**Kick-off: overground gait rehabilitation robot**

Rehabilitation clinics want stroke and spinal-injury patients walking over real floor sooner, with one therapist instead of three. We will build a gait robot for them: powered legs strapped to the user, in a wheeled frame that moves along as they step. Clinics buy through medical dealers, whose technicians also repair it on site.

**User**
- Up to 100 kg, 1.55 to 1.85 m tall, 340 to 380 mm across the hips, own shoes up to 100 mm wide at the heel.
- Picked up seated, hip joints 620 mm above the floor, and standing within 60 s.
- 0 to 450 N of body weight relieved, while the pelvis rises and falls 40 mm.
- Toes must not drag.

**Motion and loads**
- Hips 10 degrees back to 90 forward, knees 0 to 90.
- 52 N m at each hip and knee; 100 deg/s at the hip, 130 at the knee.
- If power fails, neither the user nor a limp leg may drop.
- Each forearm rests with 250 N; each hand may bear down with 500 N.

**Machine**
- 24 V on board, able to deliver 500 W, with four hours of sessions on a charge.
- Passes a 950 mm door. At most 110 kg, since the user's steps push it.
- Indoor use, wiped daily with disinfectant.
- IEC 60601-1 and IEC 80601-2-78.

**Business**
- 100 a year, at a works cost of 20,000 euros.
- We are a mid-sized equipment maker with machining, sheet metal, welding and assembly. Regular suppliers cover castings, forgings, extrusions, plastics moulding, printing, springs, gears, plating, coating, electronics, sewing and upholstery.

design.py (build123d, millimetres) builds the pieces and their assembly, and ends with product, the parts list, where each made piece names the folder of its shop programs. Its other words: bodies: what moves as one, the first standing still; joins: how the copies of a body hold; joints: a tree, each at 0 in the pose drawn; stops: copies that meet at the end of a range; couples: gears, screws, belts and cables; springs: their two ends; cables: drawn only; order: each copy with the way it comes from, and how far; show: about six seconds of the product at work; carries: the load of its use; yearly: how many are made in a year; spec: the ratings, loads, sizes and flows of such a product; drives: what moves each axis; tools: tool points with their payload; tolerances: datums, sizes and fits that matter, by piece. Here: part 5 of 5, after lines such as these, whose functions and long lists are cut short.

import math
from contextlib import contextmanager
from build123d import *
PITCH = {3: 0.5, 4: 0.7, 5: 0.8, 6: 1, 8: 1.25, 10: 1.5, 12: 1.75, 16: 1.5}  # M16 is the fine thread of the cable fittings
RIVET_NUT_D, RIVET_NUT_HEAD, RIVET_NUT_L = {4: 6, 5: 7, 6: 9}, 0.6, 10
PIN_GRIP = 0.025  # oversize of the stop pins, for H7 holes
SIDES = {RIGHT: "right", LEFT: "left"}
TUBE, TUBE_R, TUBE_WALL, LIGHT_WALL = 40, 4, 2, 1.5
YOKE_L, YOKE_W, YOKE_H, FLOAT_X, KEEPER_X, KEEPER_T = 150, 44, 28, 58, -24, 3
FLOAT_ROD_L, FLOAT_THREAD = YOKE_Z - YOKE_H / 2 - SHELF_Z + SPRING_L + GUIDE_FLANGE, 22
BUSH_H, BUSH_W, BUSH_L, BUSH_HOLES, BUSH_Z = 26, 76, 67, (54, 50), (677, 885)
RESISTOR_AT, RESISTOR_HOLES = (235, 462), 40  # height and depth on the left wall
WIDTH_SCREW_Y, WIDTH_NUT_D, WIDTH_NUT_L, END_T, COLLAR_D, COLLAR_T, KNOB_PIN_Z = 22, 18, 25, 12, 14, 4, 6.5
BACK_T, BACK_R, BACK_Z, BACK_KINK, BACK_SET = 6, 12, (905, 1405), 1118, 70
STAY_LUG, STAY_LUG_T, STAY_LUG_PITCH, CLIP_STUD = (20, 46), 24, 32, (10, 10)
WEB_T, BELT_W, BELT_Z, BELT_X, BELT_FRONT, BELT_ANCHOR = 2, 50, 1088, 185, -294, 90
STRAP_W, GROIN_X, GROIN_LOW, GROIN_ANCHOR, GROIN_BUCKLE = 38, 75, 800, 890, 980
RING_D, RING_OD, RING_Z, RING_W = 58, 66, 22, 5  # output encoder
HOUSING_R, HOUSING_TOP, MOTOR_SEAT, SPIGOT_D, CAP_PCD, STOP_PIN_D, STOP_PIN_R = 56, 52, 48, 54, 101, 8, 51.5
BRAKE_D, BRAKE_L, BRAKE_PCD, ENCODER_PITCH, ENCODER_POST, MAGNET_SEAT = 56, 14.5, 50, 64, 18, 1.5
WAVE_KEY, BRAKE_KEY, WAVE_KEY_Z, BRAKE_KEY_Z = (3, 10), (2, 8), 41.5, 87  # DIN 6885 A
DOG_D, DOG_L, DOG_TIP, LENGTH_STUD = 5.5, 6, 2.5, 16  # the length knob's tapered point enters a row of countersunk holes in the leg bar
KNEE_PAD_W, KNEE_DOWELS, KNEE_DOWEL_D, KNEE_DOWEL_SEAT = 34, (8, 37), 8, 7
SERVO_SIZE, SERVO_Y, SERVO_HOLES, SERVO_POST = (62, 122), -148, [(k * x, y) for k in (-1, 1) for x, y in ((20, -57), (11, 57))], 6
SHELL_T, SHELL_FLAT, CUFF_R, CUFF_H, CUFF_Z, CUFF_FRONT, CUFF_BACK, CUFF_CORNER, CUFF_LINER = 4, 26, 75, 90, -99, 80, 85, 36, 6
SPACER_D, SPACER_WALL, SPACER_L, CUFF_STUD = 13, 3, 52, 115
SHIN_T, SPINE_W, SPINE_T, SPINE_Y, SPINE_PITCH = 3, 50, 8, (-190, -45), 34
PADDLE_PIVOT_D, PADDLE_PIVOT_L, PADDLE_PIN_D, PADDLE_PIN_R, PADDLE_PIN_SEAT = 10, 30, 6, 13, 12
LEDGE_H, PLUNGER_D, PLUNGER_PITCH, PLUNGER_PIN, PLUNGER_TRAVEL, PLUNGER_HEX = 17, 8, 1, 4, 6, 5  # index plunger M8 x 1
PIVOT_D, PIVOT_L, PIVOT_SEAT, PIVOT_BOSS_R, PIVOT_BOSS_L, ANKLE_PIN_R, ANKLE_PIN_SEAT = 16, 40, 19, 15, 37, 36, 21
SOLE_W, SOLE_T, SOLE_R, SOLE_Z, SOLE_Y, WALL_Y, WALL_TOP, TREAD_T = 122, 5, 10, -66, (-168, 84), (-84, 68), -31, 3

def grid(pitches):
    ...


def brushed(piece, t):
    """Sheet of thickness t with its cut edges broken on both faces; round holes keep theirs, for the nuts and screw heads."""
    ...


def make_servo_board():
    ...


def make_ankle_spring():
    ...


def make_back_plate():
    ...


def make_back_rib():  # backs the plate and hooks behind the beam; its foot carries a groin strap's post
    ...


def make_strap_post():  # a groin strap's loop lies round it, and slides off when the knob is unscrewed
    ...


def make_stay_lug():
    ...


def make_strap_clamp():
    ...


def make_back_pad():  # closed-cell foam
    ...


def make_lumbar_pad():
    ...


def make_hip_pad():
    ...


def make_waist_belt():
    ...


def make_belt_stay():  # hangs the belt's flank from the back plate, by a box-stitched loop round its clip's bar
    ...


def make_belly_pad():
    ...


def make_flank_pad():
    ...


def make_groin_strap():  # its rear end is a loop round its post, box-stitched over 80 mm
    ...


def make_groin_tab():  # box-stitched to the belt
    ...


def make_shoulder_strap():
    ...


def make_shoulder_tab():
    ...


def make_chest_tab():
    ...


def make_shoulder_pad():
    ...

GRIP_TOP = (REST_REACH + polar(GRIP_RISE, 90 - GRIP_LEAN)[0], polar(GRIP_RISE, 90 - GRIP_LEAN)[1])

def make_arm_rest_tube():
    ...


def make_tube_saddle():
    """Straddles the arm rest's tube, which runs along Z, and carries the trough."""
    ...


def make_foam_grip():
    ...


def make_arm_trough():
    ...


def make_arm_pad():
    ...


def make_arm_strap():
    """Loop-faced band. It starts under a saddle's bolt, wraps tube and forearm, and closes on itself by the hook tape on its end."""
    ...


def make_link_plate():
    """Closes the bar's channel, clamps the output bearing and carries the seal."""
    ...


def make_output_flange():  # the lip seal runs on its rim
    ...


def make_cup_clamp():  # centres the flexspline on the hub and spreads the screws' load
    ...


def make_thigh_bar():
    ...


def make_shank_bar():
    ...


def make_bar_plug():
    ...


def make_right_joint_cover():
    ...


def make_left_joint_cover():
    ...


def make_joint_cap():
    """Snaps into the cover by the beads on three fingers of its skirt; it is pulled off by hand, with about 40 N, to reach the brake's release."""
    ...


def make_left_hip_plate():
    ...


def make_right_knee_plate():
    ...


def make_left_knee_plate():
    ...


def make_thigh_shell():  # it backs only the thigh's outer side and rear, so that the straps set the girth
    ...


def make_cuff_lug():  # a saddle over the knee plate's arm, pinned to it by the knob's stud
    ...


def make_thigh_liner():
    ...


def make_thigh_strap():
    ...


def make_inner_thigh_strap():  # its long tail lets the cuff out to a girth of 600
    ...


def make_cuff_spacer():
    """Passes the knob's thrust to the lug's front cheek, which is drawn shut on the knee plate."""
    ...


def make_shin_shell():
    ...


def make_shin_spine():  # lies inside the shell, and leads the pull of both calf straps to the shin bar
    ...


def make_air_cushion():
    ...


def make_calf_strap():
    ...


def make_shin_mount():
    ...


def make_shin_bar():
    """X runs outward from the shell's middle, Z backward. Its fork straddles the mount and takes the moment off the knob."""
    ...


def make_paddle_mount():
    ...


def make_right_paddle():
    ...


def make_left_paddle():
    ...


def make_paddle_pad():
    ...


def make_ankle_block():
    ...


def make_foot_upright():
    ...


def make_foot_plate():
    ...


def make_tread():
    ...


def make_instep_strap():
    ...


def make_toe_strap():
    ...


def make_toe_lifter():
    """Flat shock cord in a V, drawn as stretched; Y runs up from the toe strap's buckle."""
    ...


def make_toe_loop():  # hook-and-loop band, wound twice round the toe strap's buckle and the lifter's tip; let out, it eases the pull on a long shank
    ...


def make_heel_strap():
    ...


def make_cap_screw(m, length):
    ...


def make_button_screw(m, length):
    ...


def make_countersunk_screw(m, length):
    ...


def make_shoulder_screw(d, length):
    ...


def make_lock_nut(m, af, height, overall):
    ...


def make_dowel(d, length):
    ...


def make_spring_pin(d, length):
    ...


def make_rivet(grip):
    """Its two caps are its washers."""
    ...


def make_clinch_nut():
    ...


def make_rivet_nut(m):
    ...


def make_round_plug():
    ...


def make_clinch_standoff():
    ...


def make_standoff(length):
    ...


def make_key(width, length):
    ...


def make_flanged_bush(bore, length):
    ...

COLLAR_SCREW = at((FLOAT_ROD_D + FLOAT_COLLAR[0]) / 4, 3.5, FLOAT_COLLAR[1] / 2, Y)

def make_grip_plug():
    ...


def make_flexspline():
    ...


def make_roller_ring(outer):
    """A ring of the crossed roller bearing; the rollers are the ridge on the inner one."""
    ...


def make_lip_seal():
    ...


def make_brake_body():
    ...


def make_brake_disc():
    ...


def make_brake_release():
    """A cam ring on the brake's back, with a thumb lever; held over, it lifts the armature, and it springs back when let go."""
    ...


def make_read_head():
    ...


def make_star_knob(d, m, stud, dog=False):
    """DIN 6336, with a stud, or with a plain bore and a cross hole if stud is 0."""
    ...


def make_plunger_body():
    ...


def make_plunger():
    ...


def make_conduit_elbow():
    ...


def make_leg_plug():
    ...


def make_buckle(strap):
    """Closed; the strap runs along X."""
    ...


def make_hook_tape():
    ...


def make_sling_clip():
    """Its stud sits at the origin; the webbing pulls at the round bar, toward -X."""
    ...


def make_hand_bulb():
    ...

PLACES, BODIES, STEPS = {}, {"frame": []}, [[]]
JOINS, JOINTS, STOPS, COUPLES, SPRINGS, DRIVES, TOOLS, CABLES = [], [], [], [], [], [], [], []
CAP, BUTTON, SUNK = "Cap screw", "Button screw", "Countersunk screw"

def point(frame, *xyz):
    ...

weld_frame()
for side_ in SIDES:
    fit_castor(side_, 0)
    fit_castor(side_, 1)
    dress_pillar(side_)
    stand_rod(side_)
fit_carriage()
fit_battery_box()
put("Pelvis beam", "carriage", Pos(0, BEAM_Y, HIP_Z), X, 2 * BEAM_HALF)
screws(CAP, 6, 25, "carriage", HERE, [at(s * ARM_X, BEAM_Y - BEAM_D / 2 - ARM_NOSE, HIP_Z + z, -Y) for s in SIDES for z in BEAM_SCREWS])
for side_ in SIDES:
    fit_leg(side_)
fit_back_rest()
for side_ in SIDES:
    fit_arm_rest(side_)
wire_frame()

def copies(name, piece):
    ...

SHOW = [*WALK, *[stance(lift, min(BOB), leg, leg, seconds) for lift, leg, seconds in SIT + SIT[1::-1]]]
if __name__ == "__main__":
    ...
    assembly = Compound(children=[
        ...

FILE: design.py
        *copies("Flexspline", make_flexspline()),  # Flexspline
        *copies("Cup clamp", make_cup_clamp()),  # Cup clamp
        *copies("Output bearing inner ring", make_roller_ring(False)),  # Output bearing inner ring
        *copies("Output bearing outer ring", make_roller_ring(True)),  # Output bearing outer ring
        *copies("Output flange", make_output_flange()),  # Output flange
        *copies("Thigh bar", make_thigh_bar()),  # Thigh bar
        *copies("Link plate", make_link_plate()),  # Link plate
        *copies("Lip seal", make_lip_seal()),  # Lip seal
        *copies("Length knob", make_star_knob(40, 8, LENGTH_STUD, dog=True)),  # Length knob
        *copies("Read head", make_read_head()),  # Read head
        *copies("Board standoff", make_standoff(SERVO_POST)),  # Board standoff
        *copies("Servo board", make_servo_board()),  # Servo board
        *copies("Right joint cover", make_right_joint_cover()),  # Right joint cover
        *copies("Joint cap", make_joint_cap()),  # Joint cap
        *copies("Paddle mount", make_paddle_mount()),  # Paddle mount
        *copies("Right paddle", make_right_paddle()),  # Right paddle
        *copies("Paddle pad", make_paddle_pad()),  # Paddle pad
        *copies("Paddle pivot screw", make_shoulder_screw(PADDLE_PIVOT_D, PADDLE_PIVOT_L)),  # Paddle pivot screw
        *copies("Plunger body", make_plunger_body()),  # Plunger body
        *copies("Plunger", make_plunger()),  # Plunger
        *copies("Bar plug", make_bar_plug()),  # Bar plug
        *copies("Conduit elbow", make_conduit_elbow()),  # Conduit elbow
        *copies("Right knee plate", make_right_knee_plate()),  # Right knee plate
        *copies("Hip pad", make_hip_pad()),  # Hip pad
        *copies("Leg plug", make_leg_plug()),  # Leg plug
        *copies("Brake key", make_key(*BRAKE_KEY)),  # Brake key
        *copies("Brake", make_brake_body()),  # Brake
        *copies("Brake disc", make_brake_disc()),  # Brake disc
        *copies("Brake release", make_brake_release()),  # Brake release
        *copies("Shank bar", make_shank_bar()),  # Shank bar
        *copies("Ankle block", make_ankle_block()),  # Ankle block
        *copies("Ankle spring", make_ankle_spring()),  # Ankle spring
        *copies("Foot upright", make_foot_upright()),  # Foot upright
        *copies("Ankle bush", make_flanged_bush(PIVOT_D, 10)),  # Ankle bush
        *copies("Ankle pivot screw", make_shoulder_screw(PIVOT_D, PIVOT_L)),  # Ankle pivot screw
        *copies("Foot plate", make_foot_plate()),  # Foot plate
        *copies("Tread", make_tread()),  # Tread
        *copies("Buckle 38", make_buckle(STRAP_W)),  # Buckle 38
        *copies("Instep strap", make_instep_strap()),  # Instep strap
        *copies("Toe strap", make_toe_strap()),  # Toe strap
        *copies("Toe lifter", make_toe_lifter()),  # Toe lifter
        *copies("Toe loop", make_toe_loop()),  # Toe loop
        *copies("Heel strap", make_heel_strap()),  # Heel strap
        *copies("Shin mount", make_shin_mount()),  # Shin mount
        *copies("Shin shell", make_shin_shell()),  # Shin shell
        *copies("Shin spine", make_shin_spine()),  # Shin spine
        *copies("Shin bar", make_shin_bar()),  # Shin bar
        *copies("Air cushion", make_air_cushion()),  # Air cushion
        *copies("Calf strap", make_calf_strap()),  # Calf strap
        *copies("Shin knob", make_star_knob(40, 8, 20)),  # Shin knob
        *copies("Hand bulb", make_hand_bulb()),  # Hand bulb
        *copies("Thigh shell", make_thigh_shell()),  # Thigh shell
        *copies("Cuff lug", make_cuff_lug()),  # Cuff lug
        *copies("Buckle 50", make_buckle(BELT_W)),  # Buckle 50
        *copies("Thigh strap", make_thigh_strap()),  # Thigh strap
        *copies("Inner thigh strap", make_inner_thigh_strap()),  # Inner thigh strap
        *copies("Thigh liner", make_thigh_liner()),  # Thigh liner
        *copies("Cuff spacer", make_cuff_spacer()),  # Cuff spacer
        *copies("Cuff knob", make_star_knob(32, 6, CUFF_STUD)),  # Cuff knob
        *copies("Left hip plate", make_left_hip_plate()),  # Left hip plate
        *copies("Left joint cover", make_left_joint_cover()),  # Left joint cover
        *copies("Left paddle", make_left_paddle()),  # Left paddle
        *copies("Left knee plate", make_left_knee_plate()),  # Left knee plate
        *copies("Back plate", brushed(make_back_plate(), BACK_T)),  # Back plate
        *copies("Back rib", make_back_rib()),  # Back rib
        *copies("Strap post", make_strap_post()),  # Strap post
        *copies("Strap knob", make_star_knob(32, 8, 16)),  # Strap knob
        *copies("Stay lug", make_stay_lug()),  # Stay lug
        *copies("Clip stud", make_shoulder_screw(*CLIP_STUD)),  # Clip stud
        *copies("Sling clip", make_sling_clip()),  # Sling clip
        *copies("Harness buckle 50", make_buckle(BELT_W)),  # Harness buckle 50
        *copies("Waist belt", make_waist_belt()),  # Waist belt
        *copies("Belt stay", make_belt_stay()),  # Belt stay
        *copies("Belly pad", make_belly_pad()),  # Belly pad
        *copies("Flank pad", make_flank_pad()),  # Flank pad
        *copies("Harness buckle 38", make_buckle(STRAP_W)),  # Harness buckle 38
        *copies("Groin strap", make_groin_strap()),  # Groin strap
        *copies("Groin tab", make_groin_tab()),  # Groin tab
        *copies("Shoulder strap", make_shoulder_strap()),  # Shoulder strap
        *copies("Shoulder tab", make_shoulder_tab()),  # Shoulder tab
        *copies("Chest tab", make_chest_tab()),  # Chest tab
        *copies("Shoulder pad", make_shoulder_pad()),  # Shoulder pad
        *copies("Strap clamp", make_strap_clamp()),  # Strap clamp
        *copies("Back pad", make_back_pad()),  # Back pad
        *copies("Lumbar pad", make_lumbar_pad()),  # Lumbar pad
        *copies("Arm rest tube", make_arm_rest_tube()),  # Arm rest tube
        *copies("Foam grip", make_foam_grip()),  # Foam grip
        *copies("Grip plug", make_grip_plug()),  # Grip plug
        *copies("Round plug", make_round_plug()),  # Round plug
        *copies("Tube saddle", make_tube_saddle()),  # Tube saddle
        *copies("Arm trough", make_arm_trough()),  # Arm trough
        *copies("Arm pad", make_arm_pad()),  # Arm pad
        *copies("Arm strap", make_arm_strap()),  # Arm strap
        *copies("Hook tape", make_hook_tape()),  # Hook tape
        *copies("Button screw M3x6", make_button_screw(3, 6)),  # Button screw M3x6
        *copies("Button screw M3x10", make_button_screw(3, 10)),  # Button screw M3x10
        *copies("Button screw M4x8", make_button_screw(4, 8)),  # Button screw M4x8
        *copies("Button screw M4x10", make_button_screw(4, 10)),  # Button screw M4x10
        *copies("Button screw M4x12", make_button_screw(4, 12)),  # Button screw M4x12
        *copies("Button screw M5x12", make_button_screw(5, 12)),  # Button screw M5x12
        *copies("Button screw M5x16", make_button_screw(5, 16)),  # Button screw M5x16
        *copies("Button screw M5x20", make_button_screw(5, 20)),  # Button screw M5x20
        *copies("Button screw M5x50", make_button_screw(5, 50)),  # Button screw M5x50
        *copies("Button screw M6x8", make_button_screw(6, 8)),  # Button screw M6x8
        *copies("Button screw M6x12", make_button_screw(6, 12)),  # Button screw M6x12
        *copies("Button screw M6x20", make_button_screw(6, 20)),  # Button screw M6x20
        *copies("Button screw M8x20", make_button_screw(8, 20)),  # Button screw M8x20
        *copies("Cap screw M3x8", make_cap_screw(3, 8)),  # Cap screw M3x8
        *copies("Cap screw M3x10", make_cap_screw(3, 10)),  # Cap screw M3x10
        *copies("Cap screw M3x12", make_cap_screw(3, 12)),  # Cap screw M3x12
        *copies("Cap screw M3x18", make_cap_screw(3, 18)),  # Cap screw M3x18
        *copies("Cap screw M4x8", make_cap_screw(4, 8)),  # Cap screw M4x8
        *copies("Cap screw M4x12", make_cap_screw(4, 12)),  # Cap screw M4x12
        *copies("Cap screw M4x14", make_cap_screw(4, 14)),  # Cap screw M4x14
        *copies("Cap screw M4x20", make_cap_screw(4, 20)),  # Cap screw M4x20
        *copies("Cap screw M5x12", make_cap_screw(5, 12)),  # Cap screw M5x12
        *copies("Cap screw M5x14", make_cap_screw(5, 14)),  # Cap screw M5x14
        *copies("Cap screw M5x30", make_cap_screw(5, 30)),  # Cap screw M5x30
        *copies("Cap screw M6x16", make_cap_screw(6, 16)),  # Cap screw M6x16
        *copies("Cap screw M6x25", make_cap_screw(6, 25)),  # Cap screw M6x25
        *copies("Cap screw M6x45", make_cap_screw(6, 45)),  # Cap screw M6x45
        *copies("Cap screw M6x90", make_cap_screw(6, 90)),  # Cap screw M6x90
        *copies("Cap screw M8x20", make_cap_screw(8, 20)),  # Cap screw M8x20
        *copies("Cap screw M8x25", make_cap_screw(8, 25)),  # Cap screw M8x25
        *copies("Cap screw M8x35", make_cap_screw(8, 35)),  # Cap screw M8x35
        *copies("Cap screw M10x40", make_cap_screw(10, 40)),  # Cap screw M10x40
        *copies("Clinch nut", make_clinch_nut()),  # Clinch nut
        *copies("Clinch standoff", make_clinch_standoff()),  # Clinch standoff
        *copies("Countersunk screw M4x10", make_countersunk_screw(4, 10)),  # Countersunk screw M4x10
        *copies("Countersunk screw M4x14", make_countersunk_screw(4, 14)),  # Countersunk screw M4x14
        *copies("Countersunk screw M5x14", make_countersunk_screw(5, 14)),  # Countersunk screw M5x14
        *copies("Countersunk screw M5x16", make_countersunk_screw(5, 16)),  # Countersunk screw M5x16
        *copies("Countersunk screw M6x20", make_countersunk_screw(6, 20)),  # Countersunk screw M6x20
        *copies("Countersunk screw M6x25", make_countersunk_screw(6, 25)),  # Countersunk screw M6x25
        *copies("Countersunk screw M6x35", make_countersunk_screw(6, 35)),  # Countersunk screw M6x35
        *copies("Dowel 4x12", make_dowel(4, 12)),  # Dowel 4x12
        *copies("Dowel 8x20", make_dowel(KNEE_DOWEL_D, 20)),  # Dowel 8x20
        *copies("Foot rivet", make_rivet(SOLE_T + WEB_T)),  # Foot rivet
        *copies("Lifter rivet", make_rivet(SHIN_T + 2 * WEB_T)),  # Lifter rivet
        *copies("Lock nut M5", make_lock_nut(5, 8, 4.7, 6.2)),  # Lock nut M5
        *copies("Lock nut M10", make_lock_nut(10, 16, 8.4, 11.4)),  # Lock nut M10
        *copies("Rivet", make_rivet(SHELL_T + WEB_T)),  # Rivet
        *copies("Rivet nut M4", make_rivet_nut(4)),  # Rivet nut M4
        *copies("Rivet nut M5", make_rivet_nut(5)),  # Rivet nut M5
        *copies("Rivet nut M6", make_rivet_nut(6)),  # Rivet nut M6
        *copies("Shin rivet", make_rivet(SHIN_T + WEB_T)),  # Shin rivet
        *copies("Spring pin 3x12", make_spring_pin(3, 12)),  # Spring pin 3x12

        *copies("Stop pin 6x24", make_dowel(6 + PIN_GRIP, 24)),  # Stop pin 6x24
        *copies("Stop pin 8x20", make_dowel(8 + PIN_GRIP, 20)),  # Stop pin 8x20
        *copies("Stop pin 8x32", make_dowel(8 + PIN_GRIP, 32)),  # Stop pin 8x32
    ])


# ================================================================ Product

def thread(male, d, first, last, x=0, y=0, pitch=None):
    return {"male": male, "d": d, "pitch": pitch or PITCH[d], "from": [x, y, first], "to": [x, y, last]}


def made(material, finish, names, **more):
    return {name: {"folder": name.lower().replace(" ", "_"), "material": material, "finish": finish, **more} for name in names.split(", ")}


def bought(name, material, finish, grams, *threads):
    return {"bought": name, "material": material, "finish": finish, "grams": grams, **({"threads": list(threads)} if threads else {})}


STEEL, BAR_STOCK, SHEET, STAINLESS = "mild steel S235", "aluminium 6061-T6", "aluminium 5052-H32", "stainless steel 303"
WHITE, IVORY, BLACK, BLACK_ANODISED = "#f3f4f4 paint", "#f1efe7 paint", "#1b1b1d paint", "#1d1d20 anodised"
STANDARD = {CAP: "ISO4762", BUTTON: "ISO7380", SUNK: "ISO10642"}
DARK_SCREWS = ("Button screw M4x12", "Cap screw M6x90", "Countersunk screw M4x10")
CASTOR = "twin-wheel medical castor 75, M10 x 15, brake, 100 kg"
LIFT = "electric linear actuator 24 V, 2700 N, 9 mm/s, stroke 600, self-locking, push only, end switches, Hall feedback, manual lowering"
REDUCER = "strain wave reducer kit, high-torque cup type, size 20, 160 to 1, 52 N m, peak 120, keyed bore 9"
MOTOR = "frameless torque motor 70 x 10, bore 40, 0.75 N m, 24 V winding for 4000 rpm, Hall sensors"
ROLLER = "crossed roller bearing 60 x 90 x 13"
BRAKE = "flat spring-applied brake 0.7 N m, 24 V 7 W, bore 8, 56 x 14.5, with spring-return hand release that cannot latch"
STOP_BUTTON = "emergency stop mushroom button for a 22 mm hole, 2 NC contacts, 24 V 3 A"
HAND_CONTROL = "wired handset, CAN, 6 keys, battery gauge, emergency stop with 2 NC contacts 24 V 3 A, hook and magnet back"
PLUNGER = "index plunger M8 x 1, pin 4 x 6, spring loaded, with knob"
CONNECTOR = "circular power and signal connector M16, 2 x 20 A + 6, locking"

PIECES = {
    **made(STEEL, WHITE, "Base rail, Cross member, Box bearer, Post, Outrigger, Outrigger end, Post cap, Pillar post, Pillar cap, Castor boss, Lift tab"),
    **made(SHEET, WHITE, "Outer pillar panel, Inner pillar panel", folder="pillar_panel"),
    **made(SHEET, WHITE, "Carriage cover"),
    **made(SHEET, "#c9cbcc paint", "Box tray, Box hood"),
    **made(SHEET, "aluminium", "Battery clamp"),
    **made(SHEET, BLACK, "Back plate, Foot plate, Thigh shell, Shin shell"),
    **made(BAR_STOCK, WHITE, "Carriage plate, Pelvis arm, Beam end"),
    **made(BAR_STOCK, IVORY, "Hip block, Link housing, Thigh bar, Shank bar"),
    **made(BAR_STOCK, BLACK_ANODISED, "Upper rod bracket, Right hip plate, Left hip plate, Right knee plate, Left knee plate, Link plate, Bar plug, Shin mount, Shin bar, Cuff lug, Paddle mount, Ankle block, Foot upright, Strap clamp"),
    **made(BAR_STOCK, BLACK_ANODISED, "Shin spine, Back rib, Strap post, Stay lug, Tube saddle"),
    **made(BAR_STOCK, "aluminium", "Lower rod bracket, Rod cap, Rod plug, Float shelf, Pelvis beam, Motor housing, End shield"),
    **made(BAR_STOCK, "aluminium", "Lift yoke", threads=[thread(False, 10, -YOKE_H / 2, YOKE_H / 2, s * FLOAT_X) for s in SIDES]),
    **made("aluminium 7075-T6", "aluminium", "Output hub"),
    **made("alloy steel 42CrMo4", "blackened steel", "Output flange"),
    **made("steel C45", "steel", "Rotor shaft, Cup clamp"),
    **made("hardened shaft steel", "steel", "Guide rod"),
    **made(STAINLESS, "stainless steel", "Float rod", threads=[thread(True, 10, 3, FLOAT_THREAD)]),
    **made(STAINLESS, "stainless steel", "Width screw", threads=[thread(True, 10, -88, -3)]),
    **made("phosphor bronze", "bronze", "Width nut", threads=[thread(False, 10, 0, WIDTH_NUT_L)]),
    **made("acetal (POM)", "white plastic", "Spring guide"),
    **made("spring steel", "steel", "Float spring, Ankle spring"),
    **made("structural steel S355", "chrome", "Arm rest tube"),
    **made("stainless steel 304", "chrome", "Cuff spacer"),
    **made("ABS", "#f1efe7 plastic", "Right joint cover, Left joint cover"),
    **made("PA12", "#8fb0cc paint", "Joint cap"),
    **made("PA12", BLACK, "Right paddle, Left paddle"),
    **made("ABS", "#1b1b1d plastic", "Arm trough"),
    **made("ABS", "white plastic", "Spring tube"),
    **made("foam", "#1c1c1e plastic", "Lumbar pad, Hip pad, Flank pad, Shoulder pad, Arm pad, Thigh liner, Battery pad"),
    **made("foam", "#1a2030 plastic", "Paddle pad"),
    **made("foam", "#b4bcc6 plastic", "Back pad"),
    **made("foam", "#8b8e92 plastic", "Belly pad"),
    **made("fabric", "black fabric", "Waist belt, Belt stay, Groin strap, Groin tab, Shoulder strap, Shoulder tab, Chest tab, Thigh strap, Inner thigh strap, Calf strap, Instep strap, Toe strap, Toe loop, Heel strap"),
    **made("fabric", "white fabric", "Arm strap"),
    **made("rubber", "black rubber", "Tread"),
    **made("FR4", "green", "Controller board, Servo board"),
    **{name: {"bought": STANDARD[name.rsplit(" ", 1)[0]] + " " + name.split()[-1], "finish": "blackened steel" if name in DARK_SCREWS else "zinc steel"} for name in PLACES if name.rsplit(" ", 1)[0] in STANDARD},  # class 10.9, cap screws 12.9
    **{name: {"bought": "ISO2338 " + name.split()[-1]} for name in PLACES if name.startswith("Dowel")},
    **{f"{end} bearing {ring} ring": {"bought": f"BEARING {size}"} for end, size in (("Front", 6800), ("Rear", 688)) for ring in ("inner", "outer")},
    "Lock nut M10": {"bought": "ISO7040 M10"},
    "Lock nut M5": {"bought": "ISO7040 M5"},
    "Clinch nut": {"bought": "CLINCH M4"},
    "Clinch standoff": {"bought": "STANDOFF M3x8"},
    "O-ring": {"bought": "ORING 51x1.5"},
    "Encoder magnet": {"bought": "MAGNET 6x3"},  # magnetised across its diameter
    "Main switch": {"bought": "SWITCH rocker"},
    "Tube plug": bought("ribbed plug for square tube 40 x 40", "LDPE", "black plastic", 9),
    "Bearer plug": bought("ribbed plug for square tube 25 x 25", "LDPE", "black plastic", 4),
    "Round plug": bought("ribbed plug for round tube 30 x 4", "LDPE", "black plastic", 4),
    **{f"Rivet nut M{m}": bought(f"blind rivet nut M{m}, small countersunk head, sheet 0.5-3", "steel", "zinc steel", grams, thread(False, m, -RIVET_NUT_L, -TUBE_WALL)) for m, grams in ((4, 1.1), (5, 1.6), (6, 3))},
    **{f"Stop pin {d}x{length}": bought(f"hardened and ground dowel pin {d} x {length}, {PIN_GRIP} oversize", "hardened steel", "steel", grams) for d, length, grams in ((6, 24, 5.3), (8, 20, 7.9), (8, 32, 12.6))},
    "Spring pin 3x12": bought("slotted spring pin ISO 8752 3 x 12, heavy duty", "spring steel", "blackened steel", 0.4),
    "Rivet": {**bought("double-cap strap rivet 4, caps 12, grip 6", "steel", "nickel", 1.8), "set": True},
    **{name: {**bought("double-cap strap rivet 4, caps 12, grip 7", "steel", "nickel", 1.9), "set": True} for name in ("Foot rivet", "Lifter rivet")},
    "Shin rivet": {**bought("double-cap strap rivet 4, caps 12, grip 5", "steel", "nickel", 1.7), "set": True},
    "Output bearing shim": bought("bearing shim 80 x 90, 0.3 to 0.7, chosen at assembly", "steel", "steel", 5),
    "Rear bearing shim": bought("bearing shim 8 x 10, 0.3 to 0.7, chosen at assembly", "steel", "steel", 0.1),
    "Cable bush": bought("cable grommet bush for a 9 mm hole, bore 7.4", "PA6", "black plastic", 0.2),
    "Plunger body": bought(PLUNGER, "steel", "blackened steel", 8, thread(True, PLUNGER_D, -LEDGE_H, 0, pitch=PLUNGER_PITCH)),
    "Plunger": bought(PLUNGER, "hardened steel and PA6", "black plastic", 6),
    "Slide tape": bought("self-adhesive UHMW-PE slide tape 12 x 170, 0.2 to 0.4 thick, chosen at assembly", "UHMW-PE", "white plastic", 0.6),
    "Narrow slide tape": bought("self-adhesive UHMW-PE slide tape 6 x 170, 0.2 to 0.4 thick, chosen at assembly", "UHMW-PE", "white plastic", 0.3),
    "Slide liner": bought("dry plain bearing strip 0.5 x 54, PTFE on bronze mesh", "PTFE and bronze", "dark grey plastic", 17),
    "Gib screw": bought("set screw M6 x 10 with nylon pad and locking patch", "steel", "blackened steel", 1.4, thread(True, 6, -10, 0)),
    "Toe lifter": bought("flat elastic shock cord 25 x 2, rubber strands in a braid, 100% stretch; doubled to a V it is a tension spring of 160 mm free, 0.3 N/mm", "rubber", "black fabric", 18),
    "Hook tape": bought("sew-on hook tape 50 x 60", "fabric", "white fabric", 1.5),
    "Grip plug": bought("handle end plug 42 for tube 30 x 4", "LDPE", "#2e3033 plastic", 8),
    "Foam grip": bought("foam grip tube 42 x 29 x 340", "foam", "#3a3c40 plastic", 35),
    "Castor stem": bought(CASTOR, "steel", "zinc steel", 35, thread(True, 10, 0, 15)),
    "Castor fork": bought(CASTOR, "PA6-GF30", "#8d9296 plastic", 130),
    "Castor wheels": bought(CASTOR, "PA6", "#e4e2da plastic", 130),
    "Castor tyre": bought(CASTOR, "polyurethane", "#55595e plastic", 30),
    "Ball bush block": bought("housed linear ball bush 25, self-aligning, with steel load plates, block 76 x 67 x 51.5, 3800 N", "aluminium and steel", "aluminium", 600, *[thread(False, 8, 0, 18, x, y) for x, y in grid(BUSH_HOLES)]),
    "Actuator housing": bought(LIFT, "aluminium", "aluminium", 1530),
    "Actuator motor": bought(LIFT, "steel and copper", "black paint", 525),
    "Actuator rod": bought(LIFT, "stainless steel", "stainless steel", 1290),
    "Load pin": bought("strain gauge load pin 10 x 44 with keeper flag, 3 kN, 2 mV/V", "stainless steel", "stainless steel", 55),
    "Float bush": bought("flanged polymer plain bush 12 x 14 x 12", "polymer", "#d8cf9c plastic", 1),
    "Float collar": bought("slit clamping collar 12 x 28 x 11", "steel", "blackened steel", 40, {**thread(False, 4, 0, 0), "from": point(COLLAR_SCREW, 0, 0, -4.3), "to": point(COLLAR_SCREW, 0, 0, -13)}),
    "Float buffer": bought("ring buffer 11.5 x 28 x 15, stretch fit on a rod of 12, 70 Shore A", "rubber NBR", "black rubber", 9),
    "Rod buffer": bought("ring buffer 24.5 x 40 x 25, stretch fit on a rod of 25, 70 Shore A", "rubber NBR", "#c9cbcc plastic", 23),
    "Ankle bush": bought("flanged steel-backed PTFE plain bush 16 x 18 x 10, 250 MPa", "steel, bronze and PTFE", "steel", 6),
    "Circular spline": bought(REDUCER, "ductile iron", "steel", 130),
    "Flexspline": bought(REDUCER, "alloy steel", "steel", 56),
    "Wave generator": bought(REDUCER, "bearing steel", "steel", 84),
    "Output bearing inner ring": bought(ROLLER, "bearing steel", "steel", 150),
    "Output bearing outer ring": bought(ROLLER, "bearing steel", "steel", 150),
    "Lip seal": bought("rotary shaft seal 70 x 80 x 5, NBR", "rubber NBR", "black rubber", 8),
    "Stator": bought(MOTOR, "laminated silicon steel", "steel", 89),
    "End winding": bought(MOTOR, "copper, potted", "copper", 51),
    "Hall board": bought(MOTOR, "glass-epoxy board", "green", 2),
    "Rotor": bought(MOTOR, "steel ring with neodymium magnets", "nickel", 72),
    "Brake": bought(BRAKE, "steel and copper", "zinc steel", 175),
    "Brake disc": bought(BRAKE, "steel and friction lining", "blackened steel", 20),
    "Brake release": bought(BRAKE, "steel", "red paint", 13),
    "Motor encoder": bought("on-axis magnetic encoder module, 14 bit, SPI, 3.3 V", "glass-epoxy board", "green", 3),
    "Encoder ring": bought("magnetic encoder ring 58 x 66 x 5, absolute track", "steel and ferrite rubber", "blackened steel", 22),
    "Read head": bought("magnetic ring read head M6, absolute, SPI with three-state output, 3.3 V supply and signals", "stainless steel", "stainless steel", 5, thread(True, 6, RING_OD / 2 + 0.6 - HOUSING_R, 0)),
    "Wave generator key": bought("parallel key DIN 6885 A 3 x 3 x 10", "steel", "steel", 0.7),
    "Brake key": bought("parallel key DIN 6885 A 2 x 2 x 8", "steel", "steel", 0.3),
    "Large washer": bought("large washer ISO 7093, 8.4 x 24 x 2", "steel", "zinc steel", 6.2),
    "Pedestal washer": bought("hardened heavy washer DIN 6340, 6.4 x 17 x 3", "hardened steel", "blackened steel", 4.6),
    "Shaft washer": bought("large washer 3.2 x 12 x 1", "steel", "zinc steel", 0.8),
    "Encoder standoff": bought("hexagon standoff M3 x 18, male and female", "brass", "brass", 3.8, thread(True, 3, -4, 0), thread(False, 3, ENCODER_POST - 5, ENCODER_POST)),
    "Board standoff": bought("hexagon standoff M3 x 6, male and female", "brass", "brass", 1.2, thread(True, 3, -4, 0), thread(False, 3, SERVO_POST - 5, SERVO_POST)),
    "Paddle pivot screw": bought("shoulder screw 10 x 30, M8, ISO 7379, 12.9", "steel", "blackened steel", 33, thread(True, 8, -13, 0)),
    "Ankle pivot screw": bought("shoulder screw 16 x 40, M12, ISO 7379, 12.9", "steel", "blackened steel", 115, thread(True, 12, -18, 0)),
    "Clip stud": bought("shoulder screw 10 x 10, M8, ISO 7379, 12.9", "steel", "blackened steel", 21, thread(True, 8, -13, 0)),
    "Sling clip": bought("keyhole clip for patient slings, with detent, stud 10, round bar for webbing 25, 3 kN", "PA6-GF30", "black plastic", 19),
    "Strap knob": bought("star knob 32, stud M8 x 16 with locking patch", "PA6-GF30 and steel", "black plastic", 20, thread(True, 8, -16, 0)),
    "Length knob": bought("star knob 40, stud M8 x 22 with tapered locating point 5.5 x 6", "PA6-GF30 and steel", "black plastic", 27, thread(True, 8, -LENGTH_STUD, 0)),
    "Shin knob": bought("star knob 40, stud M8 x 20", "PA6-GF30 and steel", "black plastic", 28, thread(True, 8, -20, 0)),
    "Cuff knob": bought("star knob 32, stud M6 x 115, class 8.8", "PA6-GF30 and steel", "black plastic", 34, thread(True, 6, -CUFF_STUD, 0)),
    "Width knob": bought("star knob 40, bore 8 with cross hole 3", "PA6-GF30 and steel", "black plastic", 22),
    "Cable gland": bought("dome cable gland M16 x 1.5 with strain relief, shut on a cable of 8", "PA6", "black plastic", 6.4, thread(True, 16, -8, 0)),
    "Conduit gland": bought("conduit gland M16 x 1.5 for conduit 14", "PA6", "black plastic", 5, thread(True, 16, -8, 0)),
    "Conduit elbow": bought("conduit elbow M16 x 1.5 for conduit 14", "PA6", "black plastic", 9, thread(True, 16, -10, 0)),
    "Gland nut": bought("gland lock nut M16 x 1.5", "PA6", "black plastic", 1.2, thread(False, 16, 0, 5)),
    "Leg socket": bought(CONNECTOR, "brass", "nickel", 20, thread(True, 16, -10, 0)),
    "Leg plug": bought(CONNECTOR, "PA6 and brass", "black plastic", 55),
    "Charging socket": bought("panel charging socket M16, 3 poles, 5 A", "brass", "nickel", 20, thread(True, 16, -10, 0)),
    "Stop button": bought(STOP_BUTTON, "PA6", "yellow plastic", 40, thread(True, 22, -13, 0, pitch=1)),
    "Stop button head": bought(STOP_BUTTON, "PA6", "red plastic", 18),
    "Stop button nut": bought("ring nut M22 x 1", "PA6", "black plastic", 2, thread(False, 22, 0, 7, pitch=1)),
    "Handset": bought(HAND_CONTROL, "ABS", "#c9cbcc plastic", 170),
    "Handset stop head": bought(HAND_CONTROL, "PA6", "red plastic", 18),
    "Antenna": bought("puck antenna 2.4 GHz, stud M16 x 1.5, lead with U.FL plug", "ABS and brass", "black plastic", 35, thread(True, 16, -10, 0)),
    "Terminal block": bought("fused terminal block, 14 poles, 40 A, with two blade fuses 20 A", "PA6 and brass", "black plastic", 110),
    "Battery": bought("LiFePO4 battery pack 24 V 20 Ah, 40 A, with protection board and thermistor", "cells in an ABS case", "black plastic", 4200),
    "Brake resistor": bought("aluminium-clad resistor 4.7 ohm 50 W, with thermal cut-out in series", "aluminium", "brass", 35, *[thread(False, 3, 0, 15, 0, k * RESISTOR_HOLES / 2) for k in (-1, 1)]),
    "Buckle 38": bought("side release buckle 38, adjustable at both ends", "acetal (POM)", "black plastic", 16),
    "Buckle 50": bought("side release buckle 50, adjustable at both ends", "acetal (POM)", "black plastic", 25),
    "Harness buckle 38": bought("quick release harness buckle 38, adjustable at both ends, 9 kN", "aluminium 7075", BLACK_ANODISED, 45),
    "Harness buckle 50": bought("quick release harness buckle 50, adjustable at both ends, 9 kN", "aluminium 7075", BLACK_ANODISED, 80),
    "Air cushion": bought("inflatable shin cushion 230 x 200, 0.3 bar", "coated fabric", "black fabric", 70),
    "Hand bulb": bought("hand pump bulb with release valve", "rubber", "black rubber", 35),
}

product = {
    "name": "Gait rehabilitation walking robot",
    "yearly": 100,
    "pieces": PIECES,
    "bodies": BODIES,
    "joins": JOINS,
    # Normal gait (toe-off at hip -10 and knee 40, swing at knee 65) clears the frame at every length and width.
    # Beyond it the controller bends a knee no further than 70 degrees plus 3 times its hip's flexion, which keeps the longest leg off the rods and the widest off the pillars.
    "joints": JOINTS,
    "stops": STOPS,
    "couples": COUPLES,
    "springs": SPRINGS,
    "drives": DRIVES,
    "tools": TOOLS,
    # Supply: the 24 V pack (40 A, 29.2 V on charge) feeds the controller board through a 30 A fuse; the charging socket reaches it through a diode and a 7.5 A fuse.
    # Logic rail: 24 V, 3 A, behind the main switch; each board makes its own 5 V and 3.3 V (0.5 A) from it, by modules that take 72 V.
    # Stop loops A and B: 24 V from the logic rail, each through its own contact of the handset's and of both carriage buttons, and each read by the controller.
    # Drive rail: 24 V, 30 A, behind two relays in series, one on each loop. Loop A charges it through 100 ohm before they close, and the controller first checks that neither has stuck.
    # Loop B also feeds all gate drivers and brakes: a stop, or the main switch, takes away both the motors' power and their drive, and shuts the brakes.
    # Lift: H-bridge on the controller, behind a 10 A fuse and a shunt. The controller limits it to 8 A and opens the relays if it stays there; the actuator's lead also brings back its Hall pulses.
    # Load pin: by the terminal block and the signal cable to the controller's bridge amplifier.
    # Handset: 5 V and CAN by its own cord. The tablet's radio link has its antenna on the hood, and a header on the board by which it is programmed.
    # Legs: each has a 20 A fuse in the terminal block, cores of 2.5 mm2 and right-angle XT60 plugs (30 A, 60 A peak); logic rail, loop B and CAN have their own plug. The hip's board passes all on to the knee's.
    # Hip and knee at rated torque and speed draw 17 A together; the controller holds a leg to 20 A and the whole to 30 A, so peak torque comes at reduced speed.
    # On each servo board: a three-phase bridge (24 A peak) for the motor, and inputs for the Hall sensors, and for the motor encoder and the output read head, both on 3.3 V.
    # Brakes, at hips and knees: a 24 V, 0.3 A switch on the servo board. A lever under the joint's cap frees each only while it is held; at every start each motor pulls against its shut brake, which must not slip.
    # Braking energy that the pack can't take goes into the resistor in the box, behind a 3 A fuse (42 W). The controller reads the chopper's drain, and opens the relays if it stays low.
    "cables": CABLES,
    "order": STEPS[0],
    # Each knee plate is screwed to its thigh bar and plug, and both dowel holes are drilled and reamed through the three; they stay a set.
    "tolerances": {"together": [["Thigh bar", "Bar plug"], *[[f"{side.title()} knee plate", mate] for side in SIDES.values() for mate in ("Thigh bar", "Bar plug")]]},
    "carries": [{"on": ["Back plate-1"], "newtons": 1000}],
    "show": SHOW,
    "spec": {
        "grams": 82000,
        "volts": 24,
        "watts": 500,
        "loads": [
            *[{"joint": f"{side} {name}", "newton_metres": 52} for side in SIDES.values() for name in ("hip", "knee")],
            *[{"on": f"Arm trough-{n}", "newtons": 250, "way": [0, 0, -1]} for n in (1, 2)],
            *[{"on": f"Arm rest tube-{n}", "newtons": 500, "way": [0, 0, -1], "at": point(place, *GRIP_TOP, 0)} for n, place in enumerate(PLACES["Arm rest tube"], 1)],
        ],
    },
}
